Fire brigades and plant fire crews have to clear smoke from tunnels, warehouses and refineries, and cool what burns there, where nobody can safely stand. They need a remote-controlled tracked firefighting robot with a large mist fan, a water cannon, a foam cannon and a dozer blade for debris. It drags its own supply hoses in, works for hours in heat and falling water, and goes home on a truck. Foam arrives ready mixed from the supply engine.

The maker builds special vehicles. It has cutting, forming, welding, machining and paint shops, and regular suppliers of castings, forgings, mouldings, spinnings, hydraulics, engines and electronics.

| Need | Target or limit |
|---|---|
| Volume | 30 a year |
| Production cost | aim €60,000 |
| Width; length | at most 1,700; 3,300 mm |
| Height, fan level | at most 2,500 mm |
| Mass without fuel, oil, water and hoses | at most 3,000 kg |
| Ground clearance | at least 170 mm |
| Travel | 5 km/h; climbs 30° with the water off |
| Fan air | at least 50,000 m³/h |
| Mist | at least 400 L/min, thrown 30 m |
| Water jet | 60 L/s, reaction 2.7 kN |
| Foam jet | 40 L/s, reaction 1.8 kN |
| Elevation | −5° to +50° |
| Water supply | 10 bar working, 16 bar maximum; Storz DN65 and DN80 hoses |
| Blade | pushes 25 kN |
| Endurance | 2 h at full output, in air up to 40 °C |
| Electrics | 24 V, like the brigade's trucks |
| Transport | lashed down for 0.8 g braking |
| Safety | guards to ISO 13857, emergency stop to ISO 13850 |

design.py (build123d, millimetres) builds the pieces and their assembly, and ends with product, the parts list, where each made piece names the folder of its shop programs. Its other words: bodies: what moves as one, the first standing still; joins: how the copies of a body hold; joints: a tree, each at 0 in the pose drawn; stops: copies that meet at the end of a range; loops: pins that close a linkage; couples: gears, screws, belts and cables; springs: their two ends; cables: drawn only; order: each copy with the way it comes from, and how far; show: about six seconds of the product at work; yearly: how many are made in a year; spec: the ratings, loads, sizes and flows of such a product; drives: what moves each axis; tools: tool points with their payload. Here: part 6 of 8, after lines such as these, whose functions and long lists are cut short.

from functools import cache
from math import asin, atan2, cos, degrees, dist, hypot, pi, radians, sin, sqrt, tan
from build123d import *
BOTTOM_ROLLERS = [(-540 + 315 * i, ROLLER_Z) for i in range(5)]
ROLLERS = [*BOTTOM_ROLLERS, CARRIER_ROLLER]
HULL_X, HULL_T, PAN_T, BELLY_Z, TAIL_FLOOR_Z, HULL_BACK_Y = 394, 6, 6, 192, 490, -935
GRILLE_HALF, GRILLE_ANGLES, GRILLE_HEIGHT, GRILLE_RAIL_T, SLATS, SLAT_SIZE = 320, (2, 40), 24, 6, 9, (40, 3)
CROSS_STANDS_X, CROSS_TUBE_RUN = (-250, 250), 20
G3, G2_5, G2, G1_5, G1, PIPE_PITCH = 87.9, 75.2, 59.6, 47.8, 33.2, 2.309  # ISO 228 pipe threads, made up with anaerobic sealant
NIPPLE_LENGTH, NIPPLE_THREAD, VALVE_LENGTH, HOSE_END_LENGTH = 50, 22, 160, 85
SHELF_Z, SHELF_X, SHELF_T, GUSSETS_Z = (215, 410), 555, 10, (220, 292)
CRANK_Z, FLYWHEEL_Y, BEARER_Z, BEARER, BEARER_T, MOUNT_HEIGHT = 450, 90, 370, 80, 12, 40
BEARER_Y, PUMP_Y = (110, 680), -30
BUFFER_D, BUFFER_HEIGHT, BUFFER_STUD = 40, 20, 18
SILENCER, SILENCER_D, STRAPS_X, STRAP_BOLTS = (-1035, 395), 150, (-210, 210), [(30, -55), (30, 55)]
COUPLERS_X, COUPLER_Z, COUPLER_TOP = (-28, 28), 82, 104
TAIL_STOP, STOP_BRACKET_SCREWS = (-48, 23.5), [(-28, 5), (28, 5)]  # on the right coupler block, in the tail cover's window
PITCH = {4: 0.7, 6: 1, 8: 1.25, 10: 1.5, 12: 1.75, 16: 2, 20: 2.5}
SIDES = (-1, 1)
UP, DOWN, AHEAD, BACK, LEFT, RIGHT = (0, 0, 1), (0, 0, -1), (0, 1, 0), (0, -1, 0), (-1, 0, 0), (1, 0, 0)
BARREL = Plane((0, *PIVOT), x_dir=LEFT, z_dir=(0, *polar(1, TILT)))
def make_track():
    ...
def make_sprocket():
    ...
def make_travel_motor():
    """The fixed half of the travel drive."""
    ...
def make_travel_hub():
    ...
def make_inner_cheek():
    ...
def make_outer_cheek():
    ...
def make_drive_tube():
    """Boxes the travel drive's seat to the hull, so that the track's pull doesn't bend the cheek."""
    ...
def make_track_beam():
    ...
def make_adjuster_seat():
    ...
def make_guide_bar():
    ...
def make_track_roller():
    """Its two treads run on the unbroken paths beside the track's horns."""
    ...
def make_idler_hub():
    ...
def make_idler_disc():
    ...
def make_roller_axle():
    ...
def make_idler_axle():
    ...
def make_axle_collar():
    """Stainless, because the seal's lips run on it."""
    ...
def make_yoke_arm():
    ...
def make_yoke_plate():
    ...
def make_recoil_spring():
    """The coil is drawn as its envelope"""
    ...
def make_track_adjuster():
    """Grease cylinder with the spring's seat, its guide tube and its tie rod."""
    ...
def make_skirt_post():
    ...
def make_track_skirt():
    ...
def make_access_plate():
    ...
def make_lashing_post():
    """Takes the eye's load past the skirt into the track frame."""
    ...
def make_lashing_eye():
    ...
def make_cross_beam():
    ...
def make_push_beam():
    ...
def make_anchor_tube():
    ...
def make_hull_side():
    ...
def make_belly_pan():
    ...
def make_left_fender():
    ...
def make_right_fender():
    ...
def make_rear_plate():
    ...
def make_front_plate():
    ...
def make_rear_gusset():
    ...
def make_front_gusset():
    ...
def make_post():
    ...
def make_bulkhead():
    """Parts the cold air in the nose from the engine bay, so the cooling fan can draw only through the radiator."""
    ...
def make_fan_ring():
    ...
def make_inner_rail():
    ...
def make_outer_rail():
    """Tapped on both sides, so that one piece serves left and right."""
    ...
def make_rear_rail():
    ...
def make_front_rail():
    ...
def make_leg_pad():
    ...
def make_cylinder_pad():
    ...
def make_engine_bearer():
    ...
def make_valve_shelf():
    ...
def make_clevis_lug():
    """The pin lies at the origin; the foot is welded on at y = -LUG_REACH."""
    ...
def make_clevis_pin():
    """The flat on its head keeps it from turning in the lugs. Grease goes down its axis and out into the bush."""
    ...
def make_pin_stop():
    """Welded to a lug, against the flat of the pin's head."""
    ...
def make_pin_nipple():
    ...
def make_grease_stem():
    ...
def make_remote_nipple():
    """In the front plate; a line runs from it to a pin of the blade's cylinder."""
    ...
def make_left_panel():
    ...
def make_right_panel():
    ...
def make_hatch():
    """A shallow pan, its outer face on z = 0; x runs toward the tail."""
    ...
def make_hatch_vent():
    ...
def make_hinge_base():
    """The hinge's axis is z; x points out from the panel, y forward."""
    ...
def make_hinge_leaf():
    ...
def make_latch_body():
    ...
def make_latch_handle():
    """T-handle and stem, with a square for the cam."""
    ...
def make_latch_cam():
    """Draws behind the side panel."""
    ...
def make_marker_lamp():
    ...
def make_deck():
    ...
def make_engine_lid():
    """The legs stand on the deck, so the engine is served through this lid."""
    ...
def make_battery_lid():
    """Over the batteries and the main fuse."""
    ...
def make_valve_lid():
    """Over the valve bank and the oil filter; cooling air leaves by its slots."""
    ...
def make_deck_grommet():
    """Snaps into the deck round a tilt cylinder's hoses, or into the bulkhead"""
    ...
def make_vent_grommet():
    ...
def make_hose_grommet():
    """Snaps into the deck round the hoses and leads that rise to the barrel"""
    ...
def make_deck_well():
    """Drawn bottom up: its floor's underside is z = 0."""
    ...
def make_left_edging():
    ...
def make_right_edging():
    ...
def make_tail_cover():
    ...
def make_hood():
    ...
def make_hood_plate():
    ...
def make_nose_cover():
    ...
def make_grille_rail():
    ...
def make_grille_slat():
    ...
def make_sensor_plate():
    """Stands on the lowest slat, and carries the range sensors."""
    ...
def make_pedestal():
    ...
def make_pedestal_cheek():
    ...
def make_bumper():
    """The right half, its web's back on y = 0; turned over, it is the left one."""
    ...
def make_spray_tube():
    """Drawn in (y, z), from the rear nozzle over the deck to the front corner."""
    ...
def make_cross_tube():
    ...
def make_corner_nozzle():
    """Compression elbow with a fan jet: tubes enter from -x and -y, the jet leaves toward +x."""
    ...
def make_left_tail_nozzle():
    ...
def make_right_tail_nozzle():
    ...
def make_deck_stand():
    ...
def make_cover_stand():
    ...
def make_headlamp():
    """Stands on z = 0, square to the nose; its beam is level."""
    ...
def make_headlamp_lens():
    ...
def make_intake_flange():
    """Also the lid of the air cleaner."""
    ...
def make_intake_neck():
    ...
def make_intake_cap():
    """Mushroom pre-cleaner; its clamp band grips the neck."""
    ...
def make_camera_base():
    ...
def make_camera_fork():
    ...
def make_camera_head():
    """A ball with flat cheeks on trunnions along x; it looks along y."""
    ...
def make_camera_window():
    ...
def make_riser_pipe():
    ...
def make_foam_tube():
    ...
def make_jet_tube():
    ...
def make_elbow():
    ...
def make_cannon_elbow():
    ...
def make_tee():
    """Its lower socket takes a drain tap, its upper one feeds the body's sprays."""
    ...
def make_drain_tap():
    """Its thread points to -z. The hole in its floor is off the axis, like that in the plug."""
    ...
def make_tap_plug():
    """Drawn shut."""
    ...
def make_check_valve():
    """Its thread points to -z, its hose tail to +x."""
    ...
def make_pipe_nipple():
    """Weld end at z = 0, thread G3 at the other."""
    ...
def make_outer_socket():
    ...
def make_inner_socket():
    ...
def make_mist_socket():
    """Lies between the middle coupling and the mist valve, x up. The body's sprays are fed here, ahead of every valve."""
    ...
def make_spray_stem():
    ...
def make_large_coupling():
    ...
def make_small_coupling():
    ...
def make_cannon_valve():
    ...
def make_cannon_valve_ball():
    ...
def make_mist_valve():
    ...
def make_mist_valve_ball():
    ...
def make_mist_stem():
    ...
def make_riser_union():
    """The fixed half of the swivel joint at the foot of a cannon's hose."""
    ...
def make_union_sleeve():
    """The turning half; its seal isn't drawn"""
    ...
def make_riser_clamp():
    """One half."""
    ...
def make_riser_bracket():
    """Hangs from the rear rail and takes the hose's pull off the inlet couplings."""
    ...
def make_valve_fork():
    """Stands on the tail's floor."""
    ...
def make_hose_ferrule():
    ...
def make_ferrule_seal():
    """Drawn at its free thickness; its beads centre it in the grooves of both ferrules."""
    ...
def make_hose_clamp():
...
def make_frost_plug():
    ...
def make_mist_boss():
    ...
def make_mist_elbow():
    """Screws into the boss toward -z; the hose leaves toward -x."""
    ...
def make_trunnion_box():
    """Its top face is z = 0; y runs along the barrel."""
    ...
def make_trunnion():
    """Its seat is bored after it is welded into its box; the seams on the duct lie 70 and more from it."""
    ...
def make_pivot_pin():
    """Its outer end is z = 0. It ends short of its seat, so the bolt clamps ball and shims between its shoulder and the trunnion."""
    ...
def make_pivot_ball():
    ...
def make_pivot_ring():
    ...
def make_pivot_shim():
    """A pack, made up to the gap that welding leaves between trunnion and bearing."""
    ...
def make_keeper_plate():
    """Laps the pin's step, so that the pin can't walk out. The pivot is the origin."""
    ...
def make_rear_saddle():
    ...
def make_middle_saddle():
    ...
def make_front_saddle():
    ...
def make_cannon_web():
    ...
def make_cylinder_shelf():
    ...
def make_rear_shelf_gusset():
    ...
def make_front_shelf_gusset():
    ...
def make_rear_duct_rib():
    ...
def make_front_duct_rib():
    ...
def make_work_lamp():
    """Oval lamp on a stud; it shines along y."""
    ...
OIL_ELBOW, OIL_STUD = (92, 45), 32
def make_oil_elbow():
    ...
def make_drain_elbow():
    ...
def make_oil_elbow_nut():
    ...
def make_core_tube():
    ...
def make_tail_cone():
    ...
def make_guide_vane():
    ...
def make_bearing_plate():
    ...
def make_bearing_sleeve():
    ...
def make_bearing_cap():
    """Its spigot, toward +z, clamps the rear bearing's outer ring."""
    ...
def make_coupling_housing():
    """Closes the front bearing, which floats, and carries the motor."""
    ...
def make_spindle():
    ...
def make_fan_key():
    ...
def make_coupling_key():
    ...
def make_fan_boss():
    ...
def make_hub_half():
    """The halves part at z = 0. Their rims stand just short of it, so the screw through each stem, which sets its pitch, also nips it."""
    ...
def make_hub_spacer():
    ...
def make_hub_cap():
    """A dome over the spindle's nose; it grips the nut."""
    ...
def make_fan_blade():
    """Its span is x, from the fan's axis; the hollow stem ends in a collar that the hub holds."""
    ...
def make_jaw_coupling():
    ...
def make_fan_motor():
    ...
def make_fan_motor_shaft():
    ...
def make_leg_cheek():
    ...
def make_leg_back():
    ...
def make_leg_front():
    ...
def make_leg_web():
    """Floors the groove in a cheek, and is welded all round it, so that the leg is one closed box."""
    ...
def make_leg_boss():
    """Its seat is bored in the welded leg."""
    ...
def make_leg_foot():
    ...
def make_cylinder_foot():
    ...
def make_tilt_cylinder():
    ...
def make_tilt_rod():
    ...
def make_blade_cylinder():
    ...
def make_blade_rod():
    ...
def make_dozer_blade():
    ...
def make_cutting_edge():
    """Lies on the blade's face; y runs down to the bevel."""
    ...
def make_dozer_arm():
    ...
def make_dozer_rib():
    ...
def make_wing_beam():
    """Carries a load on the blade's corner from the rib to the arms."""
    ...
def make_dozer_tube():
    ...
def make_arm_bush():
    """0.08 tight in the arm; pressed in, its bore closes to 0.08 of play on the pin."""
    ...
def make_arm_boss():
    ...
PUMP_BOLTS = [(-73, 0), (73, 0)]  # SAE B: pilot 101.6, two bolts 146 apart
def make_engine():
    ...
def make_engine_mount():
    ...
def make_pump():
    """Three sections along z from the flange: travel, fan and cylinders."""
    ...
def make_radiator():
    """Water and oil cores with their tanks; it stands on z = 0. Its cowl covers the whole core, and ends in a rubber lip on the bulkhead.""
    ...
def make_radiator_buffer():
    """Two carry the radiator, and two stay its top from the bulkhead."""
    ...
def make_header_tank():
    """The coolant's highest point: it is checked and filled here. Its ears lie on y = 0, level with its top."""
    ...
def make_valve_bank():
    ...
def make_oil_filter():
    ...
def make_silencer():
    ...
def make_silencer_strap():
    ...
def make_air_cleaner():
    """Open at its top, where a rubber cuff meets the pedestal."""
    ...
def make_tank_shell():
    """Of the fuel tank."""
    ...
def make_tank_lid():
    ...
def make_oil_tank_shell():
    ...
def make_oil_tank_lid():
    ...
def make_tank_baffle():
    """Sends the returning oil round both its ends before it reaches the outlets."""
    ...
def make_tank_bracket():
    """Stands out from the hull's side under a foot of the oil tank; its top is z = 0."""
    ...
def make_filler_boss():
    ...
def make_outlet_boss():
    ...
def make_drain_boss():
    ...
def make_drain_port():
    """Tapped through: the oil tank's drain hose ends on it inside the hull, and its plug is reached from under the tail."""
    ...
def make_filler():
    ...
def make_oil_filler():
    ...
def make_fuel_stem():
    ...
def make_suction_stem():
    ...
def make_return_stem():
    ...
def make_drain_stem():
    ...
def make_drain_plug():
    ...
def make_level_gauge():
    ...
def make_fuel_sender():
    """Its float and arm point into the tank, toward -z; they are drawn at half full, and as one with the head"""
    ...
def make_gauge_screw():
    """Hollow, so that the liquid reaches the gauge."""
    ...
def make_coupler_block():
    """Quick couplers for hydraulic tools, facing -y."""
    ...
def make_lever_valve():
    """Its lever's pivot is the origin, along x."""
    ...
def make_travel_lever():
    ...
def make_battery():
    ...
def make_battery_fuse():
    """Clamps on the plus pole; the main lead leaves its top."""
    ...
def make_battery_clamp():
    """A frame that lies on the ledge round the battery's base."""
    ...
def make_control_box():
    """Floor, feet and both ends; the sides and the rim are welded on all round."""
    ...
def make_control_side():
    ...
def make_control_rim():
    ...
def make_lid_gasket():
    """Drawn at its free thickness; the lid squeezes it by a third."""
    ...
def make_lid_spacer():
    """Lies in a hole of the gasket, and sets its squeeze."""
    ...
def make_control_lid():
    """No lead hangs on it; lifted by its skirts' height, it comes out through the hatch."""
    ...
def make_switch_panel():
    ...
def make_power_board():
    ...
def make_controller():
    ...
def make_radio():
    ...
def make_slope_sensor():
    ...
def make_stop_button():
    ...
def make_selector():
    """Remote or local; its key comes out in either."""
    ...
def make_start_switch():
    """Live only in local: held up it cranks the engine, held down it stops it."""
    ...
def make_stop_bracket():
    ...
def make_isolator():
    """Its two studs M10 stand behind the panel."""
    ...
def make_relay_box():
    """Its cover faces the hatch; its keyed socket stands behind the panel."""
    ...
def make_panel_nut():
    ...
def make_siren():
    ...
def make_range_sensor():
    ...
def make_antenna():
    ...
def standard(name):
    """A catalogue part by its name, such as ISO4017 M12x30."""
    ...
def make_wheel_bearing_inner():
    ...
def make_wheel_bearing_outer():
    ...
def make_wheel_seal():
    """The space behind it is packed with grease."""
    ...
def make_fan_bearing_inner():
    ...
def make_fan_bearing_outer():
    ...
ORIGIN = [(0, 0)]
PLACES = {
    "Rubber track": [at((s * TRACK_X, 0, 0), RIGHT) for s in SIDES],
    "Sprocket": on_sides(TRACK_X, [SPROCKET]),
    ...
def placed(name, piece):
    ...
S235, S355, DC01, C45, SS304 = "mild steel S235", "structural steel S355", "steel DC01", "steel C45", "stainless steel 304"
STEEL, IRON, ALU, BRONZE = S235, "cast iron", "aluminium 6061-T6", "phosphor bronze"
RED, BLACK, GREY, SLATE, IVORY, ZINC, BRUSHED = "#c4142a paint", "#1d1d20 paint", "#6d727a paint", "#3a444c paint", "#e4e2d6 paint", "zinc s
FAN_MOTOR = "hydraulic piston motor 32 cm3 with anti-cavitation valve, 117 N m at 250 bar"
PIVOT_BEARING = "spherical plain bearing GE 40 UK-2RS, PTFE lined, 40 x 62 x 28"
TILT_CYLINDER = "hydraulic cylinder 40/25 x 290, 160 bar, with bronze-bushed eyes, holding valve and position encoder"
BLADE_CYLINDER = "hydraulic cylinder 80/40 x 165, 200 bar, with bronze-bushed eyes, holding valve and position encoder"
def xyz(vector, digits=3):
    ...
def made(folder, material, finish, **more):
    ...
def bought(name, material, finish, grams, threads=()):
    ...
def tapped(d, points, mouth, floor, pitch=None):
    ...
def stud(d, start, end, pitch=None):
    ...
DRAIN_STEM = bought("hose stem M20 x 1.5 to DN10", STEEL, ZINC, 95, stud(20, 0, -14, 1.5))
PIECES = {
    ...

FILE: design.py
    "Jet nozzle": bought("electric jet and fog nozzle with swivel nut G3, 24 V 30 W, 60 L/s", ALU, BLACK, 5500, tapped(G3, ORIGIN, 0, NIPPLE_THREAD, PIPE_PITCH)),
    "Duct": made("duct", S235, RED, inside="#7c828c paint"),
    "Bell mouth": made("bell_mouth", DC01, RED),
    "Fan guard": made("guard", SS304, BRUSHED),
    "Guard screw": {"bought": "TAPPING 4.8x13"},
    "Duct flange": made("duct_flange", S235, RED),
    "Collar flange": made("collar_flange", SS304, BRUSHED),
    "Collar shell": made("collar_shell", SS304, BRUSHED),
    "Collar liner": made("collar_liner", SS304, BRUSHED),
    "Collar face": made("collar_face", SS304, BRUSHED),
    "Collar screw": {"bought": "ISO4762 M8x16"},
    "Purge screw": {"bought": "TAPPING 4.8x13"},
    "Mist ring": made("mist_ring", SS304, BRUSHED),
    "Ring stay": made("ring_stay", SS304, BRUSHED),
    "Mist nozzle": bought("hollow cone mist nozzle M10 x 1, 12 L/min at 10 bar", SS304, BRUSHED, 22, stud(10, 0, -8, 1)),
    "Frost plug": bought("socket plug M10 x 1 with captive seal", SS304, BRUSHED, 9, stud(10, 0, -8, 1)),
    "Mist boss": made("mist_boss", SS304, BRUSHED),
    "Mist elbow": bought("swivel hose elbow G1 to DN32", SS304, BRUSHED, 650, stud(G1, 0, -15, PIPE_PITCH)),
    "Trunnion box": made("trunnion_box", S235, RED),
    "Trunnion": made("trunnion", S355, RED),
    "Pivot pin": made("pivot_pin", "alloy steel 42CrMo4", "blackened steel"),
    "Pivot bolt": {"bought": "ISO4017 M16x150"},
    "Pivot bearing inner ring": bought(PIVOT_BEARING, "bearing steel 100Cr6", "steel", 160),
    "Pivot bearing outer ring": bought(PIVOT_BEARING, "bearing steel 100Cr6", "steel", 150),
    "Pivot shim": bought("pack of shim rings DIN 988 40 x 50", SS304, BRUSHED, 17),
    "Keeper plate": made("keeper_plate", S355, BLACK),
    "Keeper screw, thread lock": {"bought": "ISO4017 M6x12"},
    "Rear saddle": made("rear_saddle", S235, RED),
    "Middle saddle": made("middle_saddle", S235, RED),
    "Front saddle": made("front_saddle", S235, RED),
    "Cannon web": made("cannon_web", S235, RED),
    "Cylinder shelf": made("cylinder_shelf", S355, RED),
    "Rear shelf gusset": made("rear_shelf_gusset", S235, RED),
    "Front shelf gusset": made("front_shelf_gusset", S235, RED),
    "Rear duct rib": made("rear_duct_rib", S235, GREY),
    "Front duct rib": made("front_duct_rib", S235, GREY),
    "Work lamp": bought("oval LED work light 24 V 18 W", ALU, BLACK, 380, stud(10, 0, -SHELF_T)),
    "Oil elbow": bought("hydraulic bulkhead elbow 20S, M30 x 2, DN16, 400 bar", STEEL, ZINC, 700, stud(30, 0, -OIL_STUD, 2)),
    "Oil elbow nut": bought("bulkhead lock nut M30 x 2", STEEL, ZINC, 52, tapped(30, ORIGIN, 0, 9, 2)),
    "Drain elbow": bought("hydraulic bulkhead elbow 12S, M20 x 1.5, DN8", STEEL, ZINC, 380, stud(20, 0, -OIL_STUD, 1.5)),
    "Drain elbow nut": {"bought": "ISO4035 M20x1.5"},
    "Core tube": made("core_tube", S235, GREY),
    "Guide vane": made("guide_vane", S235, GREY),
    "Tail cone": made("tail_cone", DC01, GREY),
    "Tail cone screw, thread lock": {"bought": "ISO7380 M6x10"},
    "Bearing plate": made("bearing_plate", S235, GREY),
    "Bearing sleeve": made("bearing_sleeve", SS304, BRUSHED),
    "Sleeve screw": {"bought": "ISO4762 M10x25"},
    "Bearing cap": made("bearing_cap", SS304, BRUSHED),
    "Bearing cap screw": {"bought": "ISO4762 M6x20"},
    "Coupling housing": made("coupling_housing", ALU, "aluminium"),
    "Coupling housing screw": {"bought": "ISO4762 M6x20"},
    "Fan bearing inner ring": bought("sealed ball bearing 6207-2RS, 35 x 72 x 17", "bearing steel 100Cr6", "steel", 110),
    "Fan bearing outer ring": bought("sealed ball bearing 6207-2RS, 35 x 72 x 17", "bearing steel 100Cr6", "steel", 180),
    "Spindle": made("spindle", SS304, BRUSHED),
    "Fan key": bought("parallel key DIN 6885 A 8 x 7 x 50", C45, "steel", 21),
    "Coupling key": bought("parallel key DIN 6885 A 8 x 7 x 28", C45, "steel", 12),
    "Fan boss": made("fan_boss", SS304, BRUSHED),
    "Hub half": made("hub_half", ALU, "aluminium"),
    "Hub spacer": made("hub_spacer", ALU, "aluminium"),
    "Hub screw": {"bought": "ISO4762 M8x60"},
    "Hub rim screw": {"bought": "ISO4762 M8x65"},
    "Hub rim nut": {"bought": "ISO7040 M8"},
    "Fan blade": made("fan_blade", "PA6-GF30", "#cfc9a0 plastic"),
    "Fan washer": {"bought": "ISO7089 M20"},
    "Fan nut": {"bought": "ISO7040 M20"},
    "Hub cap": bought("domed push-on cap for a nut M20", "HDPE", "#cfc9a0 plastic", 35),
    "Jaw coupling": bought("jaw coupling size 28, clamp hubs 25 with keyways, 160 N m", STEEL, "steel", 1300),
    "Fan motor": bought(FAN_MOTOR, IRON, BLACK, 8500),
    "Fan motor shaft": bought(FAN_MOTOR, STEEL, "steel", 1500),
    "Fan motor screw": {"bought": "ISO4762 M10x30"},
    "Leg cheek": made("leg_cheek", S355, BLACK),
    "Leg back": made("leg_back", S235, BLACK),
    "Leg front": made("leg_front", S235, BLACK),
    "Leg web": made("leg_web", S355, BLACK),
    "Leg boss": made("leg_boss", S355, BLACK),
    "Leg foot": made("leg_foot", S355, BLACK),
    "Leg bolt": {"bought": "ISO4017 M16x40"},
    "Cylinder foot": made("cylinder_foot", S355, BLACK),
    "Cylinder foot bolt": {"bought": "ISO4017 M12x30"},
    "Tilt cylinder": bought(TILT_CYLINDER, STEEL, BLACK, 5500),
    "Tilt rod": bought(TILT_CYLINDER, STEEL, "chrome", 2000),
    "Blade cylinder": bought(BLADE_CYLINDER, STEEL, BLACK, 7500),
    "Blade rod": bought(BLADE_CYLINDER, STEEL, "chrome", 3200),
    "Dozer blade": made("dozer_blade", S355, SLATE),
    "Cutting edge": made("cutting_edge", "wear steel 450 HB", SLATE),
    "Edge bolt": {"bought": "ISO7380 M10x30"},
    "Edge nut": {"bought": "ISO7040 M10"},
    "Dozer arm": made("dozer_arm", S355, SLATE),
    "Dozer rib": made("dozer_rib", S355, SLATE),
    "Dozer tube": made("dozer_tube", S355, SLATE),
    "Wing beam": made("wing_beam", S355, SLATE),
    "Arm boss": made("arm_boss", S355, SLATE),
    "Arm bush": made("arm_bush", BRONZE, BRONZE),
    "Engine": bought("diesel engine 56 kW at 2600 rpm, SAE 4 housing with pump coupling, 24 V 4 kW starter, glow plugs, electric governor and 55 A alternator", IRON, "#46505a paint", 285000, [{"male": False, "d": 12, "pitch": PITCH[12], "from": [x, PUMP_Y, CRANK_Z], "to": [x, PUMP_Y + 24, CRANK_Z]} for x, _ in PUMP_BOLTS]),
    "Engine mount": bought("captive engine mount 64 x 40, M12, bonded rubber, snubbed at 4 mm each way", STEEL, "black rubber", 350, stud(12, 0, -14) + tapped(12, ORIGIN, MOUNT_HEIGHT, MOUNT_HEIGHT - 18)),
    "Engine bolt": {"bought": "ISO4017 M12x30"},
    "Pump": bought("triple load-sensing hydraulic pump SAE B with power limiter, 50 + 36 + 8 cm3, 250 bar", IRON, BLACK, 42000),
    "Pump screw": {"bought": "ISO4762 M12x35"},
    "Radiator": bought("combined radiator and oil cooler 600 x 480, with cowl and 3 bar oil bypass", ALU, BLACK, 22000),
    "Radiator buffer": bought("rubber buffer 40 x 20, stud and socket M10, bonded NR", STEEL, "black rubber", 70, stud(10, 0, -BUFFER_STUD) + tapped(10, ORIGIN, BUFFER_HEIGHT, BUFFER_HEIGHT - 12)),
    "Buffer nut": {"bought": "ISO7040 M10"},
    "Radiator screw, thread lock": {"bought": "ISO4762 M10x16"},
    "Header tank": bought("coolant header tank 1.7 L with 1 bar cap and level switch", ALU, "aluminium", 800),
    "Header tank screw, thread lock": {"bought": "ISO4762 M6x12"},
    "Valve bank": bought("proportional valve bank, six sections, 24 V, with relief and holding valves and a pilot shut-off solenoid", IRON, "#3c5a8c paint", 32000),
    "Oil filter": bought("return filter 250 L/min, 10 um", ALU, GREY, 3200),
    "Shelf screw": {"bought": "ISO4762 M8x30"},
    "Shelf nut": {"bought": "ISO7040 M8"},
    "Silencer": bought("exhaust silencer 150 x 600 with spark arrester", STEEL, "#8d887c paint", 8000),
    "Silencer strap": bought("band clamp 150 with foot", STEEL, ZINC, 950, tapped(8, STRAP_BOLTS, TAIL_FLOOR_Z - SILENCER[1], TAIL_FLOOR_Z - SILENCER[1] - 8)),
    "Silencer bolt, thread lock": {"bought": "ISO4017 M8x16"},
    "Air cleaner": bought("dry air cleaner 7 inch, upright, its element of 135 drawn from the top", "PP", "black plastic", 2600),
    "Air cleaner screw, thread lock": {"bought": "ISO4762 M6x12"},
    "Tank shell": made("tank_shell", S235, GREY),
    "Tank lid": made("tank_lid", S235, GREY),
    "Oil tank shell": made("oil_tank_shell", S235, GREY),
    "Oil tank lid": made("oil_tank_lid", S235, GREY),
    "Tank baffle": made("tank_baffle", S235, "steel"),
    "Tank bracket": made("tank_bracket", S235, BLACK),
    "Oil tank screw, thread lock": {"bought": "ISO4017 M8x12"},
    "Filler boss": made("filler_boss", S235, GREY),
    "Filler": bought("filler neck with breather cap M36 x 2", ALU, "aluminium", 260, stud(36, 0, -14, 2)),
    "Oil filler": bought("oil filler with air filter and dipstick M36 x 2", ALU, "aluminium", 200, stud(36, 0, -14, 2)),
    "Outlet boss": made("outlet_boss", S235, GREY),
    "Suction stem": bought("hose stem G2 to DN50", STEEL, ZINC, 430, stud(G2, 0, -14, PIPE_PITCH)),
    "Return stem": bought("reducing hose stem G2 to DN32", STEEL, ZINC, 570, stud(G2, 0, -14, PIPE_PITCH)),
    "Drain boss": made("drain_boss", S235, GREY),
    "Case drain stem": DRAIN_STEM,
    "Drain port": made("drain_port", S235, BLACK),
    "Oil drain stem": DRAIN_STEM,
    "Drain plug": bought("magnetic drain plug M20 x 1.5 with captive seal", STEEL, ZINC, 80, stud(20, 0, -14, 1.5)),
    "Fuel stem": bought("hose stem M20 x 1.5 to DN8", STEEL, ZINC, 80, stud(20, 0, -14, 1.5)),
    "Tank screw, thread lock": {"bought": "ISO4017 M6x10"},
    "Level gauge": bought("tank level gauge 90 with sender", ALU, "aluminium", 230),
    "Gauge screw": bought("hollow screw M6 x 16 with its two seals", STEEL, ZINC, 6, stud(6, 0, -16)),
    "Fuel sender": bought("lever-arm fuel level sender G2, 10 to 180 ohm", ALU, "aluminium", 290, stud(G2, 0, -14, PIPE_PITCH)),
    "Coupler block": bought("pair of hydraulic tool couplers ISO 16028 on a block", STEEL, BLACK, 3800, tapped(6, STOP_BRACKET_SCREWS, COUPLER_TOP, COUPLER_TOP - 12)),
    "Coupler screw": {"bought": "ISO4762 M6x16"},
    "Lever valve": bought("manual travel pilot valve, spring centred", IRON, BLACK, 1700),
    "Travel lever": bought("manual travel pilot valve, spring centred", STEEL, BLACK, 120),
    "Lever valve screw": {"bought": "ISO4762 M6x16"},
    "Battery": bought("starter battery 12 V 70 Ah", "PP", "black plastic", 18000),
    "Battery fuse": bought("battery pole clamp with slow cube fuse 300 A", "brass", "brass", 110),
    "Battery clamp": made("battery_clamp", S235, ZINC),
    "Battery clamp screw": {"bought": "ISO4017 M6x30"},
    "Control box": made("control_box", DC01, GREY),
    "Control box screw, thread lock": {"bought": "ISO4017 M6x10"},
    "Control box side": made("control_side", DC01, GREY),
    "Control box rim": made("control_rim", S235, GREY),
    "Lid gasket": bought("closed-cell EPDM foam gasket, 6 mm", "foam", "black rubber", 25),
    "Lid spacer": bought("spacer 6.4 x 10 x 4", SS304, BRUSHED, 1.5),
    "Control box lid": made("control_lid", DC01, GREY),
    "Lid screw, thread lock": {"bought": "ISO4762 M6x12"},
    "Standoff": {"bought": "STANDOFF M4x10"},
    "Power board": made("power_board", "FR4", "green"),
    "Controller": bought("programmable mobile controller 24 V, CANopen, 24 PWM outputs of 2 A", ALU, BLACK, 1200),
    "Radio": bought("radio receiver with two stop relays and 1080p video transmitter, 12 V 8 W", ALU, "#d8a020 paint", 450),
    "Slope sensor": bought("two-axis slope sensor 24 V, two outputs of 4 to 20 mA", ALU, BLACK, 130),
    "Board screw": {"bought": "ISO4762 M4x10"},
    "Cable gland": {"bought": "GLAND M16"},
    "Gland nut": {"bought": "ISO4035 M16x1.5"},
    "Switch panel": made("switch_panel", S235, BLACK),
    "Stop button": bought("emergency stop button 22 mm, two break contacts, 24 V 10 A", "PA6", "red plastic", 70, stud(22, 0, -14, 1)),
    "Selector": bought("key switch 22 mm, remote and local, four contacts, 24 V 10 A", "PA6", "black plastic", 80, stud(22, 0, -14, 1)),
    "Start switch": bought("lever switch 22 mm, spring centred, IP67, 24 V 10 A", "PA6", "black plastic", 90, stud(22, 0, -14, 1)),
    "Stop bracket": made("stop_bracket", S235, BLACK),
    "Stop bracket screw, thread lock": {"bought": "ISO4762 M6x12"},
    "Isolator": bought("flange battery isolator switch, 24 V 300 A, 1500 A for 10 s", "PA6", "black plastic", 320),
    "Relay box": bought("sealed relay and fuse box 24 V: start and glow relays of 70 A, three fuses of 30 A", "PA6", "black plastic", 380),
    "Switch screw, thread lock": {"bought": "ISO4762 M4x10"},
    "Switch nut": bought("panel nut M22 x 1", "PA6", "black plastic", 4, tapped(22, ORIGIN, 0, 6, 1)),
    "Siren": bought("die-cast siren horn 24 V 30 W", ALU, BLACK, 950),
    "Siren screw, thread lock": {"bought": "ISO4017 M6x10"},
    "Range sensor": bought("ultrasonic range sensor M16 x 1.5, 24 V", SS304, BRUSHED, 60, stud(16, 0, -20, 1.5)),
    "Antenna": bought("low puck antenna, data and video, M16 stud", "ASA", "black plastic", 90, stud(16, 0, -16, 1.5)),
    "Antenna nut": {"bought": "ISO4035 M16x1.5"},
}

if __name__ == "__main__":
    assembly = Compound(children=[
        *placed("Rubber track", make_track()),  # Rubber track
        *placed("Sprocket", make_sprocket()),  # Sprocket
        *placed("Travel motor", make_travel_motor()),  # Travel motor
        *placed("Travel hub", make_travel_hub()),  # Travel hub
        *placed("Travel motor screw", standard("ISO4762 M12x30")),  # Travel motor screw
        *placed("Sprocket screw", standard("ISO4762 M12x45")),  # Sprocket screw
        *placed("Inner cheek", make_inner_cheek()),  # Inner cheek
        *placed("Drive tube", make_drive_tube()),  # Drive tube
        *placed("Outer cheek", make_outer_cheek()),  # Outer cheek
        *placed("Track beam", make_track_beam()),  # Track beam
        *placed("Adjuster seat", make_adjuster_seat()),  # Adjuster seat
        *placed("Guide bar", make_guide_bar()),  # Guide bar
        *placed("Track roller", make_track_roller()),  # Track roller
        *placed("Roller axle", make_roller_axle()),  # Roller axle
        *placed("Idler hub", make_idler_hub()),  # Idler hub
        *placed("Idler disc", make_idler_disc()),  # Idler disc
        *placed("Idler axle", make_idler_axle()),  # Idler axle
        *placed("Wheel bearing inner ring", make_wheel_bearing_inner()),  # Wheel bearing inner ring
        *placed("Wheel bearing outer ring", make_wheel_bearing_outer()),  # Wheel bearing outer ring
        *placed("Wheel seal", make_wheel_seal()),  # Wheel seal
        *placed("Axle collar", make_axle_collar()),  # Axle collar
        *placed("Axle bolt, thread lock", standard("ISO4017 M16x40")),  # Axle bolt, thread lock
        *placed("Yoke arm", make_yoke_arm()),  # Yoke arm
        *placed("Yoke plate", make_yoke_plate()),  # Yoke plate
        *placed("Recoil spring", make_recoil_spring()),  # Recoil spring
        *placed("Track adjuster", make_track_adjuster()),  # Track adjuster
        *placed("Adjuster nut", standard("ISO7040 M20")),  # Adjuster nut
        *placed("Adjuster bolt", standard("ISO4017 M12x40")),  # Adjuster bolt
        *placed("Skirt post", make_skirt_post()),  # Skirt post
        *placed("Track skirt", make_track_skirt()),  # Track skirt
        *placed("Skirt screw, thread lock", standard("ISO7380 M10x20")),  # Skirt screw, thread lock
        *placed("Lashing post", make_lashing_post()),  # Lashing post
        *placed("Lashing eye", make_lashing_eye()),  # Lashing eye
        *placed("Lashing eye screw", standard("ISO4017 M16x60")),  # Lashing eye screw
        *placed("Access plate", make_access_plate()),  # Access plate
        *placed("Skirt nut", standard("CLINCH M6")),  # Skirt nut
        *placed("Access plate screw, thread lock", standard("ISO7380 M6x10")),  # Access plate screw, thread lock
        *placed("Belly pan", make_belly_pan()),  # Belly pan
        *placed("Cross beam", make_cross_beam()),  # Cross beam
        *placed("Push beam", make_push_beam()),  # Push beam
        *placed("Anchor tube", make_anchor_tube()),  # Anchor tube
        *placed("Hull side", make_hull_side()),  # Hull side
        *placed("Left fender", make_left_fender()),  # Left fender
        *placed("Right fender", make_right_fender()),  # Right fender
        *placed("Rear plate", make_rear_plate()),  # Rear plate
        *placed("Front plate", make_front_plate()),  # Front plate
        *placed("Rear gusset", make_rear_gusset()),  # Rear gusset
        *placed("Front gusset", make_front_gusset()),  # Front gusset
        *placed("Post", make_post()),  # Post
        *placed("Bulkhead", make_bulkhead()),  # Bulkhead
        *placed("Fan ring", make_fan_ring()),  # Fan ring
        *placed("Bulkhead grommet", make_deck_grommet()),  # Bulkhead grommet
        *placed("Vent grommet", make_vent_grommet()),  # Vent grommet
        *placed("Inner rail", make_inner_rail()),  # Inner rail
        *placed("Outer rail", make_outer_rail()),  # Outer rail
        *placed("Rear rail", make_rear_rail()),  # Rear rail
        *placed("Front rail", make_front_rail()),  # Front rail
        *placed("Leg pad", make_leg_pad()),  # Leg pad
        *placed("Cylinder pad", make_cylinder_pad()),  # Cylinder pad
        *placed("Engine bearer", make_engine_bearer()),  # Engine bearer
        *placed("Valve shelf", make_valve_shelf()),  # Valve shelf
        *placed("Clevis lug", make_clevis_lug()),  # Clevis lug
        *placed("Clevis pin", make_clevis_pin()),  # Clevis pin
        *placed("Clevis nut", standard("ISO7040 M20")),  # Clevis nut
        *placed("Pin stop", make_pin_stop()),  # Pin stop
        *placed("Pin nipple", make_pin_nipple()),  # Pin nipple
        *placed("Grease stem", make_grease_stem()),  # Grease stem
        *placed("Remote nipple", make_remote_nipple()),  # Remote nipple
        *placed("Left panel", make_left_panel()),  # Left panel
        *placed("Right panel", make_right_panel()),  # Right panel
        *placed("Panel screw, thread lock", standard("ISO7380 M6x10")),  # Panel screw, thread lock
        *placed("Hatch", make_hatch()),  # Hatch
        *placed("Hatch vent", make_hatch_vent()),  # Hatch vent
        *placed("Hatch vent screw", standard("TAPPING 4.8x13")),  # Hatch vent screw
        *placed("Hinge base", make_hinge_base()),  # Hinge base
        *placed("Hinge leaf", make_hinge_leaf()),  # Hinge leaf
        *placed("Hinge base screw", standard("TAPPING 4.8x13")),  # Hinge base screw
        *placed("Hinge leaf screw", standard("TAPPING 4.8x13")),  # Hinge leaf screw
        *placed("Latch body", make_latch_body()),  # Latch body
        *placed("Latch handle", make_latch_handle()),  # Latch handle
        *placed("Latch cam", make_latch_cam()),  # Latch cam
        *placed("Cam screw, thread lock", standard("ISO4017 M6x10")),  # Cam screw, thread lock
        *placed("Latch screw", standard("TAPPING 4.8x13")),  # Latch screw
        *placed("Marker lamp", make_marker_lamp()),  # Marker lamp
        *placed("Marker screw", standard("TAPPING 4.8x13")),  # Marker screw
        *placed("Deck", make_deck()),  # Deck
        *placed("Engine lid", make_engine_lid()),  # Engine lid
        *placed("Valve lid", make_valve_lid()),  # Valve lid
        *placed("Battery lid", make_battery_lid()),  # Battery lid
        *placed("Deck nut", standard("CLINCH M6")),  # Deck nut
        *placed("Deck lid screw, thread lock", standard("ISO7380 M6x10")),  # Deck lid screw, thread lock
        *placed("Deck well", make_deck_well()),  # Deck well
        *placed("Deck grommet", make_deck_grommet()),  # Deck grommet
        *placed("Hose grommet", make_hose_grommet()),  # Hose grommet
        *placed("Deck screw, thread lock", standard("ISO7380 M6x10")),  # Deck screw, thread lock
        *placed("Left edging", make_left_edging()),  # Left edging
        *placed("Right edging", make_right_edging()),  # Right edging
        *placed("Edging screw, thread lock", standard("ISO7380 M6x10")),  # Edging screw, thread lock
        *placed("Tail cover", make_tail_cover()),  # Tail cover
        *placed("Tail screw, thread lock", standard("ISO7380 M6x10")),  # Tail screw, thread lock
        *placed("Hood", make_hood()),  # Hood
        *placed("Hood plate", make_hood_plate()),  # Hood plate
        *placed("Hood screw", standard("TAPPING 4.8x13")),  # Hood screw
        *placed("Nose cover", make_nose_cover()),  # Nose cover
        *placed("Nose screw, thread lock", standard("ISO7380 M6x10")),  # Nose screw, thread lock
        *placed("Grille rail", make_grille_rail()),  # Grille rail
        *placed("Grille slat", make_grille_slat()),  # Grille slat
        *placed("Sensor plate", make_sensor_plate()),  # Sensor plate
        *placed("Pedestal", make_pedestal()),  # Pedestal
        *placed("Pedestal cheek", make_pedestal_cheek()),  # Pedestal cheek
        *placed("Bumper", make_bumper()),  # Bumper
        *placed("Spray tube", make_spray_tube()),  # Spray tube
        *placed("Cross tube", make_cross_tube()),  # Cross tube
        *placed("Corner nozzle", make_corner_nozzle()),  # Corner nozzle
        *placed("Left tail nozzle", make_left_tail_nozzle()),  # Left tail nozzle
        *placed("Right tail nozzle", make_right_tail_nozzle()),  # Right tail nozzle
        *placed("Deck tube stand", make_deck_stand()),  # Deck tube stand
        *placed("Cover tube stand", make_cover_stand()),  # Cover tube stand
        *placed("Deck stand screw", standard("ISO7380 M6x16")),  # Deck stand screw
        *placed("Cover stand screw", standard("TAPPING 4.8x13")),  # Cover stand screw
        *placed("Headlamp", make_headlamp()),  # Headlamp
        *placed("Headlamp lens", make_headlamp_lens()),  # Headlamp lens
        *placed("Headlamp nut", standard("ISO7040 M10")),  # Headlamp nut
        *placed("Intake flange", make_intake_flange()),  # Intake flange
        *placed("Intake neck", make_intake_neck()),  # Intake neck
        *placed("Intake cap", make_intake_cap()),  # Intake cap
        *placed("Pedestal nut", standard("CLINCH M6")),  # Pedestal nut
        *placed("Intake screw, thread lock", standard("ISO4762 M6x16")),  # Intake screw, thread lock
        *placed("Camera base", make_camera_base()),  # Camera base
        *placed("Camera fork", make_camera_fork()),  # Camera fork
        *placed("Camera head", make_camera_head()),  # Camera head
        *placed("Camera window", make_camera_window()),  # Camera window
        *placed("Camera screw", standard("ISO4762 M6x25")),  # Camera screw
        *placed("Large coupling", make_large_coupling()),  # Large coupling
        *placed("Small coupling", make_small_coupling()),  # Small coupling
        *placed("Outer socket", make_outer_socket()),  # Outer socket
        *placed("Inner socket", make_inner_socket()),  # Inner socket
        *placed("Tee", make_tee()),  # Tee
        *placed("Inlet elbow", make_elbow()),  # Inlet elbow
        *placed("Pipe nipple", make_pipe_nipple()),  # Pipe nipple
        *placed("Cannon valve", make_cannon_valve()),  # Cannon valve
        *placed("Cannon valve ball", make_cannon_valve_ball()),  # Cannon valve ball
        *placed("Mist valve", make_mist_valve()),  # Mist valve

        *placed("Mist valve ball", make_mist_valve_ball()),  # Mist valve ball
        *placed("Mist socket", make_mist_socket()),  # Mist socket
        *placed("Mist stem", make_mist_stem()),  # Mist stem
        *placed("Spray stem", make_spray_stem()),  # Spray stem
        *placed("Check valve", make_check_valve()),  # Check valve
        *placed("Drain tap", make_drain_tap()),  # Drain tap
        *placed("Tap plug", make_tap_plug()),  # Tap plug
        *placed("Valve fork", make_valve_fork()),  # Valve fork
        *placed("Riser pipe", make_riser_pipe()),  # Riser pipe
        *placed("Riser elbow", make_elbow()),  # Riser elbow
        *placed("Riser union", make_riser_union()),  # Riser union
        *placed("Union sleeve", make_union_sleeve()),  # Union sleeve
        *placed("Riser bracket", make_riser_bracket()),  # Riser bracket
        *placed("Riser clamp", make_riser_clamp()),  # Riser clamp
        *placed("Riser clamp screw", standard("ISO4762 M12x150")),  # Riser clamp screw
        *placed("Hose ferrule", make_hose_ferrule()),  # Hose ferrule
        *placed("Ferrule seal", make_ferrule_seal()),  # Ferrule seal
        *placed("Hose clamp", make_hose_clamp()),  # Hose clamp
        *placed("Hose clamp bolt", standard("ISO4017 M8x45")),  # Hose clamp bolt
        *placed("Hose clamp nut", standard("ISO7040 M8")),  # Hose clamp nut
        *placed("Lower hose end", make_lower_hose_end()),  # Lower hose end
        *placed("Upper hose end", make_upper_hose_end()),  # Upper hose end
        *placed("Hose elbow", make_hose_elbow()),  # Hose elbow
        *placed("Hose flange", make_hose_flange()),  # Hose flange
        *placed("Cannon flange", make_flange()),  # Cannon flange
        *placed("Flange gasket", make_flange_gasket()),  # Flange gasket
        *placed("Flange bolt", standard("ISO4017 M16x60")),  # Flange bolt
        *placed("Flange nut", standard("ISO4032 M16")),  # Flange nut
        *placed("Cannon elbow", make_cannon_elbow()),  # Cannon elbow
        *placed("Foam tube", make_foam_tube()),  # Foam tube
        *placed("Jet tube", make_jet_tube()),  # Jet tube
        *placed("Foam branch", make_foam_branch()),  # Foam branch
        *placed("Jet nozzle", make_jet_nozzle()),  # Jet nozzle
        *placed("Duct", make_duct()),  # Duct
        *placed("Bell mouth", make_bell_mouth()),  # Bell mouth
        *placed("Fan guard", make_guard()),  # Fan guard
        *placed("Guard screw", standard("TAPPING 4.8x13")),  # Guard screw
        *placed("Duct flange", make_duct_flange()),  # Duct flange
        *placed("Collar flange", make_collar_flange()),  # Collar flange
        *placed("Collar shell", make_collar_shell()),  # Collar shell
        *placed("Collar liner", make_collar_liner()),  # Collar liner
        *placed("Collar face", make_collar_face()),  # Collar face
        *placed("Collar screw", standard("ISO4762 M8x16")),  # Collar screw
        *placed("Purge screw", standard("TAPPING 4.8x13")),  # Purge screw
        *placed("Mist ring", make_mist_ring()),  # Mist ring
        *placed("Ring stay", make_ring_stay()),  # Ring stay
        *placed("Mist nozzle", make_mist_nozzle()),  # Mist nozzle
        *placed("Frost plug", make_frost_plug()),  # Frost plug
        *placed("Mist boss", make_mist_boss()),  # Mist boss
        *placed("Mist elbow", make_mist_elbow()),  # Mist elbow
        *placed("Trunnion box", make_trunnion_box()),  # Trunnion box
        *placed("Trunnion", make_trunnion()),  # Trunnion
        *placed("Pivot pin", make_pivot_pin()),  # Pivot pin
        *placed("Pivot bolt", standard("ISO4017 M16x150")),  # Pivot bolt
        *placed("Pivot bearing inner ring", make_pivot_ball()),  # Pivot bearing inner ring
        *placed("Pivot bearing outer ring", make_pivot_ring()),  # Pivot bearing outer ring
        *placed("Pivot shim", make_pivot_shim()),  # Pivot shim
        *placed("Keeper plate", make_keeper_plate()),  # Keeper plate
        *placed("Keeper screw, thread lock", standard("ISO4017 M6x12")),  # Keeper screw, thread lock
        *placed("Rear saddle", make_rear_saddle()),  # Rear saddle
        *placed("Middle saddle", make_middle_saddle()),  # Middle saddle
        *placed("Front saddle", make_front_saddle()),  # Front saddle
        *placed("Cannon web", make_cannon_web()),  # Cannon web
        *placed("Cylinder shelf", make_cylinder_shelf()),  # Cylinder shelf
        *placed("Rear shelf gusset", make_rear_shelf_gusset()),  # Rear shelf gusset
        *placed("Front shelf gusset", make_front_shelf_gusset()),  # Front shelf gusset
        *placed("Rear duct rib", make_rear_duct_rib()),  # Rear duct rib
        *placed("Front duct rib", make_front_duct_rib()),  # Front duct rib
        *placed("Work lamp", make_work_lamp()),  # Work lamp
        *placed("Oil elbow", make_oil_elbow()),  # Oil elbow
        *placed("Oil elbow nut", make_oil_elbow_nut()),  # Oil elbow nut
        *placed("Drain elbow", make_drain_elbow()),  # Drain elbow
        *placed("Drain elbow nut", standard("ISO4035 M20x1.5")),  # Drain elbow nut
        *placed("Core tube", make_core_tube()),  # Core tube
        *placed("Guide vane", make_guide_vane()),  # Guide vane
        *placed("Tail cone", make_tail_cone()),  # Tail cone
        *placed("Tail cone screw, thread lock", standard("ISO7380 M6x10")),  # Tail cone screw, thread lock
        *placed("Bearing plate", make_bearing_plate()),  # Bearing plate
        *placed("Bearing sleeve", make_bearing_sleeve()),  # Bearing sleeve
        *placed("Sleeve screw", standard("ISO4762 M10x25")),  # Sleeve screw
        *placed("Bearing cap", make_bearing_cap()),  # Bearing cap
        *placed("Bearing cap screw", standard("ISO4762 M6x20")),  # Bearing cap screw
        *placed("Coupling housing", make_coupling_housing()),  # Coupling housing
        *placed("Coupling housing screw", standard("ISO4762 M6x20")),  # Coupling housing screw
        *placed("Fan bearing inner ring", make_fan_bearing_inner()),  # Fan bearing inner ring
        *placed("Fan bearing outer ring", make_fan_bearing_outer()),  # Fan bearing outer ring
        *placed("Spindle", make_spindle()),  # Spindle
        *placed("Fan key", make_fan_key()),  # Fan key
        *placed("Coupling key", make_coupling_key()),  # Coupling key
        *placed("Fan boss", make_fan_boss()),  # Fan boss
        *placed("Hub half", make_hub_half()),  # Hub half
        *placed("Hub spacer", make_hub_spacer()),  # Hub spacer
        *placed("Hub screw", standard("ISO4762 M8x60")),  # Hub screw
        *placed("Hub rim screw", standard("ISO4762 M8x65")),  # Hub rim screw
        *placed("Hub rim nut", standard("ISO7040 M8")),  # Hub rim nut
        *placed("Fan blade", make_fan_blade()),  # Fan blade
        *placed("Fan washer", standard("ISO7089 M20")),  # Fan washer
        *placed("Fan nut", standard("ISO7040 M20")),  # Fan nut
        *placed("Hub cap", make_hub_cap()),  # Hub cap
        *placed("Jaw coupling", make_jaw_coupling()),  # Jaw coupling
        *placed("Fan motor", make_fan_motor()),  # Fan motor
        *placed("Fan motor shaft", make_fan_motor_shaft()),  # Fan motor shaft
        *placed("Fan motor screw", standard("ISO4762 M10x30")),  # Fan motor screw
        *placed("Leg cheek", make_leg_cheek()),  # Leg cheek
        *placed("Leg back", make_leg_back()),  # Leg back
        *placed("Leg front", make_leg_front()),  # Leg front
        *placed("Leg web", make_leg_web()),  # Leg web
        *placed("Leg boss", make_leg_boss()),  # Leg boss
        *placed("Leg foot", make_leg_foot()),  # Leg foot
        *placed("Leg bolt", standard("ISO4017 M16x40")),  # Leg bolt
        *placed("Cylinder foot", make_cylinder_foot()),  # Cylinder foot
        *placed("Cylinder foot bolt", standard("ISO4017 M12x30")),  # Cylinder foot bolt
        *placed("Tilt cylinder", make_tilt_cylinder()),  # Tilt cylinder
        *placed("Tilt rod", make_tilt_rod()),  # Tilt rod
        *placed("Blade cylinder", make_blade_cylinder()),  # Blade cylinder
        *placed("Blade rod", make_blade_rod()),  # Blade rod
        *placed("Dozer blade", make_dozer_blade()),  # Dozer blade
        *placed("Cutting edge", make_cutting_edge()),  # Cutting edge
        *placed("Edge bolt", standard("ISO7380 M10x30")),  # Edge bolt
        *placed("Edge nut", standard("ISO7040 M10")),  # Edge nut
        *placed("Dozer arm", make_dozer_arm()),  # Dozer arm
        *placed("Dozer rib", make_dozer_rib()),  # Dozer rib
        *placed("Dozer tube", make_dozer_tube()),  # Dozer tube
        *placed("Wing beam", make_wing_beam()),  # Wing beam
        *placed("Arm boss", make_arm_boss()),  # Arm boss
        *placed("Arm bush", make_arm_bush()),  # Arm bush
        *placed("Engine", make_engine()),  # Engine
        *placed("Engine mount", make_engine_mount()),  # Engine mount
        *placed("Engine bolt", standard("ISO4017 M12x30")),  # Engine bolt
        *placed("Pump", make_pump()),  # Pump
        *placed("Pump screw", standard("ISO4762 M12x35")),  # Pump screw
        *placed("Radiator", make_radiator()),  # Radiator
        *placed("Radiator buffer", make_radiator_buffer()),  # Radiator buffer
        *placed("Buffer nut", standard("ISO7040 M10")),  # Buffer nut
        *placed("Radiator screw, thread lock", standard("ISO4762 M10x16")),  # Radiator screw, thread lock
        *placed("Header tank", make_header_tank()),  # Header tank
        *placed("Header tank screw, thread lock", standard("ISO4762 M6x12")),  # Header tank screw, thread lock
        *placed("Valve bank", make_valve_bank()),  # Valve bank
        *placed("Oil filter", make_oil_filter()),  # Oil filter
        *placed("Shelf screw", standard("ISO4762 M8x30")),  # Shelf screw
        *placed("Shelf nut", standard("ISO7040 M8")),  # Shelf nut
        *placed("Silencer", make_silencer()),  # Silencer
        *placed("Silencer strap", make_silencer_strap()),  # Silencer strap
        *placed("Silencer bolt, thread lock", standard("ISO4017 M8x16")),  # Silencer bolt, thread lock
        *placed("Air cleaner", make_air_cleaner()),  # Air cleaner
        *placed("Air cleaner screw, thread lock", standard("ISO4762 M6x12")),  # Air cleaner screw, thread lock
        *placed("Tank shell", make_tank_shell()),  # Tank shell
        *placed("Tank lid", make_tank_lid()),  # Tank lid
        *placed("Oil tank shell", make_oil_tank_shell()),  # Oil tank shell
        *placed("Oil tank lid", make_oil_tank_lid()),  # Oil tank lid
        *placed("Tank baffle", make_tank_baffle()),  # Tank baffle
        *placed("Tank bracket", make_tank_bracket()),  # Tank bracket
        *placed("Oil tank screw, thread lock", standard("ISO4017 M8x12")),  # Oil tank screw, thread lock
        *placed("Filler boss", make_filler_boss()),  # Filler boss
        *placed("Filler", make_filler()),  # Filler
        *placed("Oil filler", make_oil_filler()),  # Oil filler
        *placed("Outlet boss", make_outlet_boss()),  # Outlet boss
        *placed("Suction stem", make_suction_stem()),  # Suction stem
        *placed("Return stem", make_return_stem()),  # Return stem
        *placed("Drain boss", make_drain_boss()),  # Drain boss
        *placed("Case drain stem", make_drain_stem()),  # Case drain stem
        *placed("Drain port", make_drain_port()),  # Drain port
        *placed("Oil drain stem", make_drain_stem()),  # Oil drain stem
        *placed("Drain plug", make_drain_plug()),  # Drain plug
        *placed("Fuel stem", make_fuel_stem()),  # Fuel stem
        *placed("Tank screw, thread lock", standard("ISO4017 M6x10")),  # Tank screw, thread lock
        *placed("Level gauge", make_level_gauge()),  # Level gauge
        *placed("Gauge screw", make_gauge_screw()),  # Gauge screw
        *placed("Fuel sender", make_fuel_sender()),  # Fuel sender
        *placed("Coupler block", make_coupler_block()),  # Coupler block
        *placed("Coupler screw", standard("ISO4762 M6x16")),  # Coupler screw
        *placed("Lever valve", make_lever_valve()),  # Lever valve
        *placed("Travel lever", make_travel_lever()),  # Travel lever
        *placed("Lever valve screw", standard("ISO4762 M6x16")),  # Lever valve screw
        *placed("Battery", make_battery()),  # Battery
        *placed("Battery fuse", make_battery_fuse()),  # Battery fuse
        *placed("Battery clamp", make_battery_clamp()),  # Battery clamp
        *placed("Battery clamp screw", standard("ISO4017 M6x30")),  # Battery clamp screw
        *placed("Control box", make_control_box()),  # Control box
        *placed("Control box screw, thread lock", standard("ISO4017 M6x10")),  # Control box screw, thread lock
        *placed("Control box side", make_control_side()),  # Control box side
        *placed("Control box rim", make_control_rim()),  # Control box rim
        *placed("Lid gasket", make_lid_gasket()),  # Lid gasket
        *placed("Lid spacer", make_lid_spacer()),  # Lid spacer
        *placed("Control box lid", make_control_lid()),  # Control box lid
        *placed("Lid screw, thread lock", standard("ISO4762 M6x12")),  # Lid screw, thread lock
        *placed("Standoff", standard("STANDOFF M4x10")),  # Standoff
        *placed("Power board", make_power_board()),  # Power board
        *placed("Controller", make_controller()),  # Controller
        *placed("Radio", make_radio()),  # Radio
        *placed("Slope sensor", make_slope_sensor()),  # Slope sensor
        *placed("Board screw", standard("ISO4762 M4x10")),  # Board screw
        *placed("Cable gland", standard("GLAND M16")),  # Cable gland
        *placed("Gland nut", standard("ISO4035 M16x1.5")),  # Gland nut
        *placed("Switch panel", make_switch_panel()),  # Switch panel
        *placed("Stop button", make_stop_button()),  # Stop button
        *placed("Selector", make_selector()),  # Selector
        *placed("Start switch", make_start_switch()),  # Start switch
        *placed("Stop bracket", make_stop_bracket()),  # Stop bracket
        *placed("Stop bracket screw, thread lock", standard("ISO4762 M6x12")),  # Stop bracket screw, thread lock
        *placed("Isolator", make_isolator()),  # Isolator
        *placed("Relay box", make_relay_box()),  # Relay box
        *placed("Switch screw, thread lock", standard("ISO4762 M4x10")),  # Switch screw, thread lock
        *placed("Switch nut", make_panel_nut()),  # Switch nut
        *placed("Siren", make_siren()),  # Siren
        *placed("Siren screw, thread lock", standard("ISO4017 M6x10")),  # Siren screw, thread lock
        *placed("Range sensor", make_range_sensor()),  # Range sensor
        *placed("Antenna", make_antenna()),  # Antenna
        *placed("Antenna nut", standard("ISO4035 M16x1.5")),  # Antenna nut
    ])


def every(*names):
    return [f"{name}-{i + 1}" for name in names for i in range(len(PLACES[name]))]


def some(name, *numbers):
    return [f"{name}-{number}" for number in numbers]


def half(side, *names):
    """The copies of these pieces on the left (-1) or on the right (1)."""
    return [copy for name in names for copy in every(name)[(side > 0) * len(PLACES[name]) // 2:][:len(PLACES[name]) // 2]]


def place_of(copy):
    name, number = copy.rsplit("-", 1)
    return PLACES[name][int(number) - 1]


def spot(place, point=(0, 0, 0)):
    return xyz((place * Pos(*point)).position)


def way(place, direction=UP):
    return xyz((place * Pos(*direction)).position - place.position, 6)


NAMED = {-1: "left", 1: "right"}
FORWARD, ABOVE = way(BARREL.location), way(BARREL.location, AHEAD)
REARWARD = way(BARREL.location, DOWN)
WHEEL_NAMES = [f"{NAMED[s]} {kind}" for s in SIDES for kind in (*[f"roller {i + 1}" for i in range(len(BOTTOM_ROLLERS))], "carrier roller")] + [f"{NAMED[s]} idler" for s in SIDES]


def ends(name, wheel):
    """The two copies of a piece that belong to one wheel or one clevis."""
    return some(name, 2 * wheel + 1, 2 * wheel + 2)


def clevis(*forks):
    return [copy for i in forks for copy in ends("Clevis lug", i) + [f"{name}-{i + 1}" for name in ("Clevis pin", "Clevis nut", "Pin stop")] + [every("Pin nipple", "Grease stem")[i]]]


def idler(side):
    return 2 * len(ROLLERS) + (side > 0)


def tap(i):
    return some("Drain tap", i + 1) + some("Tap plug", i + 1)


TAP_NAMES = ["left drain", "right drain", "mist drain"]
SADDLES, GUSSETS, DUCT_RIBS = ("Rear saddle", "Middle saddle", "Front saddle"), ("Rear shelf gusset", "Front shelf gusset"), ("Rear duct rib", "Front duct rib")

# What moves as one. The rubber tracks are listed with the frame, though they run round with the sprockets and turn the rollers
BODIES = {
    "frame": [],
    "barrel": every("Duct", "Bell mouth", "Fan guard", "Guard screw", "Duct flange", "Collar flange", "Collar shell", "Collar liner", "Collar face", "Collar screw", "Purge screw", "Mist ring", "Ring stay", "Mist nozzle", "Mist boss",
                    "Mist elbow", "Frost plug", "Trunnion box", "Trunnion", "Pivot pin", "Pivot bolt", "Pivot bearing inner ring", "Pivot shim", *SADDLES, "Cannon web", "Cylinder shelf", *GUSSETS, *DUCT_RIBS, "Work lamp",
                    "Oil elbow", "Oil elbow nut", "Drain elbow", "Drain elbow nut", "Core tube", "Guide vane", "Tail cone", "Tail cone screw, thread lock", "Bearing plate", "Bearing sleeve", "Sleeve screw", "Bearing cap", "Bearing cap screw", "Coupling housing",
                    "Coupling housing screw", "Fan bearing outer ring", "Fan motor", "Fan motor screw", "Hose flange", "Cannon flange", "Flange gasket", "Flange bolt",
                    "Flange nut", "Cannon elbow", "Foam tube", "Jet tube", "Foam branch", "Jet nozzle") + some("Pipe nipple", 5, 6) + clevis(2, 3),
    "fan": every("Spindle", "Fan bearing inner ring", "Fan key", "Coupling key", "Fan boss", "Hub half", "Hub spacer", "Hub screw", "Hub rim screw", "Hub rim nut", "Fan blade", "Fan washer", "Fan nut", "Hub cap",
                 "Jaw coupling", "Fan motor shaft"),
    "blade": every("Dozer blade", "Cutting edge", "Edge bolt", "Edge nut", "Dozer arm", "Dozer rib", "Dozer tube", "Wing beam", "Arm boss", "Arm bush") + clevis(7),
    "blade cylinder": every("Blade cylinder"),
    "blade rod": every("Blade rod"),
    "camera fork": every("Camera fork"),
    "camera head": every("Camera head", "Camera window"),
    "mist valve": every("Mist valve ball"),
    **{name: tap(i)[1:] for i, name in enumerate(TAP_NAMES)},
    "hatch": every("Hatch", "Hatch vent", "Hatch vent screw", "Hinge leaf", "Hinge leaf screw", "Latch body", "Latch screw"),
    "latch": every("Latch handle", "Latch cam", "Cam screw, thread lock"),
    **{name: ends("Wheel bearing outer ring", i) + ends("Wheel seal", i) + (some("Track roller", i + 1) if "roller" in name else half(-1 if "left" in name else 1, "Idler hub", "Idler disc")) for i, name in enumerate(WHEEL_NAMES)},
}
for s, side in NAMED.items():
    BODIES |= {
        f"{side} sprocket": half(s, "Sprocket", "Travel hub", "Sprocket screw"),
        f"{side} yoke": half(s, "Yoke arm", "Yoke plate", "Idler axle", "Recoil spring") + [copy for name in ("Wheel bearing inner ring", "Axle collar", "Axle bolt, thread lock") for copy in ends(name, idler(s))],
        f"{side} tilt cylinder": half(s, "Tilt cylinder"),
        f"{side} tilt rod": half(s, "Tilt rod"),
        f"{side} cannon valve": half(s, "Cannon valve ball"),
        f"{side} lever": half(s, "Travel lever"),
        f"{side} hose foot": half(s, "Union sleeve", "Hose ferrule", "Ferrule seal", "Hose clamp", "Hose clamp bolt", "Hose clamp nut", "Lower hose end") + some("Riser elbow", 3 + s),
        f"{side} hose head": half(s, "Hose elbow", "Upper hose end"),
    }


def joined(how, copies, hosts):
    """Joins copies to their hosts in turn, the same number to each."""
    copies, hosts = (every(x) if isinstance(x, str) else x for x in (copies, hosts))
    count = max(len(copies), len(hosts))
    return [[copies[i * len(copies) // count], hosts[i * len(hosts) // count], how] for i in range(count)]


FENDERS, TUBES = every("Left fender", "Right fender"), every("Foam tube", "Jet tube")
WELDS = [
    ("Inner cheek", "Track beam"), ("Outer cheek", "Track beam"), ("Adjuster seat", "Track beam"), ("Adjuster seat", "Inner cheek"), ("Adjuster seat", "Outer cheek"), ("Skirt post", "Outer cheek"), ("Lashing post", "Outer cheek"),
    ("Guide bar", [copy for s in SIDES for copy in half(s, "Inner cheek", "Outer cheek")]), ("Drive tube", "Inner cheek"), ("Drive tube", "Hull side"), ("Idler disc", "Idler hub"), ("Yoke arm", "Yoke plate"),
    *[([beam], host) for beam in every("Cross beam") for host in ("Inner cheek", "Hull side", "Belly pan")],
    *[(name, "Hull side") for name in ("Belly pan", "Push beam", "Anchor tube", "Engine bearer", "Valve shelf", "Rear plate", "Front plate")], (FENDERS, "Hull side"), ("Push beam", "Belly pan"), ("Rear plate", "Belly pan"),
    *[(name, FENDERS) for name in ("Rear plate", "Front plate", "Rear gusset", "Front gusset", "Post")], ("Rear gusset", "Rear plate"), ("Front gusset", "Front plate"),
    *[("Bulkhead", host) for host in ("Belly pan", "Hull side", FENDERS, every("Post")[2::3], "Front rail", "Fan ring")],
    (every("Post"), [copy for s in SIDES for rail in ("Inner rail", "Outer rail") for copy in 2 * half(s, rail) + every("Front rail")]),
    *[(name, rail) for name in ("Rear rail", "Front rail", "Leg pad", "Cylinder pad") for rail in ("Inner rail", "Outer rail")],
    ("Clevis lug", every("Cylinder foot", "Cylinder shelf", "Belly pan", "Belly pan", "Anchor tube", "Dozer tube")),
    ("Pin stop", every("Clevis lug")[1::2]), ("Deck well", "Deck"), ("Intake neck", "Intake flange"), ("Hood", "Tail cover"), ("Grille rail", "Nose cover"), *[("Grille slat", [rail]) for rail in every("Grille rail")],
    ("Sensor plate", some("Grille slat", SLATS)), ("Pedestal", "Nose cover"), ("Pedestal cheek", "Pedestal"), ("Pedestal cheek", "Nose cover"),
    ("Outer socket", "Tee"), ("Inlet elbow", "Tee"), ("Inner socket", some("Inlet elbow", 1, 3)), (some("Pipe nipple", 1, 3), some("Inlet elbow", 2, 4)), (some("Pipe nipple", 2, 4), "Riser pipe"),
    ("Riser pipe", some("Riser elbow", 1, 3)), ("Riser union", some("Riser elbow", 1, 3)), *[(name, some("Riser elbow", 2, 4)) for name in ("Union sleeve", "Hose ferrule")],
    ("Riser bracket", "Rear rail"), ("Valve fork", "Belly pan"), ("Tank bracket", some("Hull side", 2)), ("Switch panel", some("Outer rail", 1)),
    ("Cannon flange", "Cannon elbow"), ("Cannon elbow", TUBES), (some("Pipe nipple", 5, 6), TUBES), *[(name, host) for name in SADDLES for host in (TUBES, "Cannon web")],
    *[(name, "Duct") for name in ("Bell mouth", "Duct flange", "Trunnion box", "Trunnion", *SADDLES, "Cannon web", "Cylinder shelf", *GUSSETS, *DUCT_RIBS, "Guide vane")],
    ("Cannon web", TUBES), ("Trunnion", "Trunnion box"), *[(name, "Cylinder shelf") for name in GUSSETS], ("Guide vane", "Core tube"), ("Bearing plate", "Core tube"),
    *[(ring, skin) for ring in ("Collar flange", "Collar face") for skin in ("Collar shell", "Collar liner")], ("Ring stay", "Collar liner"), ("Ring stay", "Mist ring"), ("Bumper", "Rear plate"), ("Mist boss", "Mist ring"),
    *[("Leg cheek", name) for name in ("Leg back", "Leg front", "Leg web", "Leg boss", "Leg foot")], *[(name, "Leg foot") for name in ("Leg back", "Leg front")],
    ("Dozer arm", "Dozer blade"), ("Dozer rib", "Dozer blade"), ("Dozer arm", "Dozer tube"), ("Dozer arm", "Wing beam"), ("Dozer rib", "Wing beam"), ("Arm boss", "Dozer arm"),
    ("Tank lid", "Tank shell"), ("Filler boss", every("Oil tank lid", "Tank lid")), ("Outlet boss", every("Oil tank shell", "Oil tank shell", "Oil tank lid", "Tank shell")),
    ("Oil tank lid", "Oil tank shell"), ("Tank baffle", "Oil tank shell"), ("Drain boss", every("Oil tank lid", "Oil tank shell") + 3 * every("Tank shell")), ("Drain port", "Belly pan"),
    ("Control box side", "Control box"), ("Control box rim", "Control box"), ("Control box rim", "Control box side"),
    ("Deck tube stand", "Spray tube"), (every("Cover tube stand")[:-len(CROSS_STANDS_X)], "Spray tube"), (every("Cover tube stand")[-len(CROSS_STANDS_X):], "Cross tube"),
]
PRESSED = [("Pivot bearing outer ring", "Leg boss"), ("Arm bush", "Arm boss"), ("Standoff", "Control box"), ("Fan bearing inner ring", "Spindle"), ("Hub cap", "Fan nut"),
           *[(name, every("Track roller", "Idler hub")) for name in ("Wheel bearing outer ring", "Wheel seal")],
           ("Fan key", "Spindle"), ("Coupling key", "Spindle"),  # the keys sit in keyways P9, drawn at their nominal width
           ("Skirt nut", "Track skirt"), ("Deck nut", "Deck"), ("Pedestal nut", "Pedestal")]
CLAMPED = [("Intake cap", "Intake neck"), ("Silencer strap", "Silencer"), ("Jaw coupling", "Spindle"), ("Jaw coupling", "Fan motor shaft"), ("Battery fuse", some("Battery", 1))]
CRIMPED = [("Corner nozzle", "Spray tube"), ("Corner nozzle", "Cross tube"), (every("Left tail nozzle", "Right tail nozzle"), "Spray tube")]  # compression rings, drawn tight by their nuts
SNAPPED = [("Deck grommet", "Deck"), ("Hose grommet", "Deck"), ("Bulkhead grommet", "Bulkhead"), ("Vent grommet", "Bulkhead")]
JOINS = [join for how, pairs in (("weld", WELDS), ("press", PRESSED), ("clamp", CLAMPED), ("crimp", CRIMPED), ("snap", SNAPPED)) for pair in pairs for join in joined(how, *pair)]
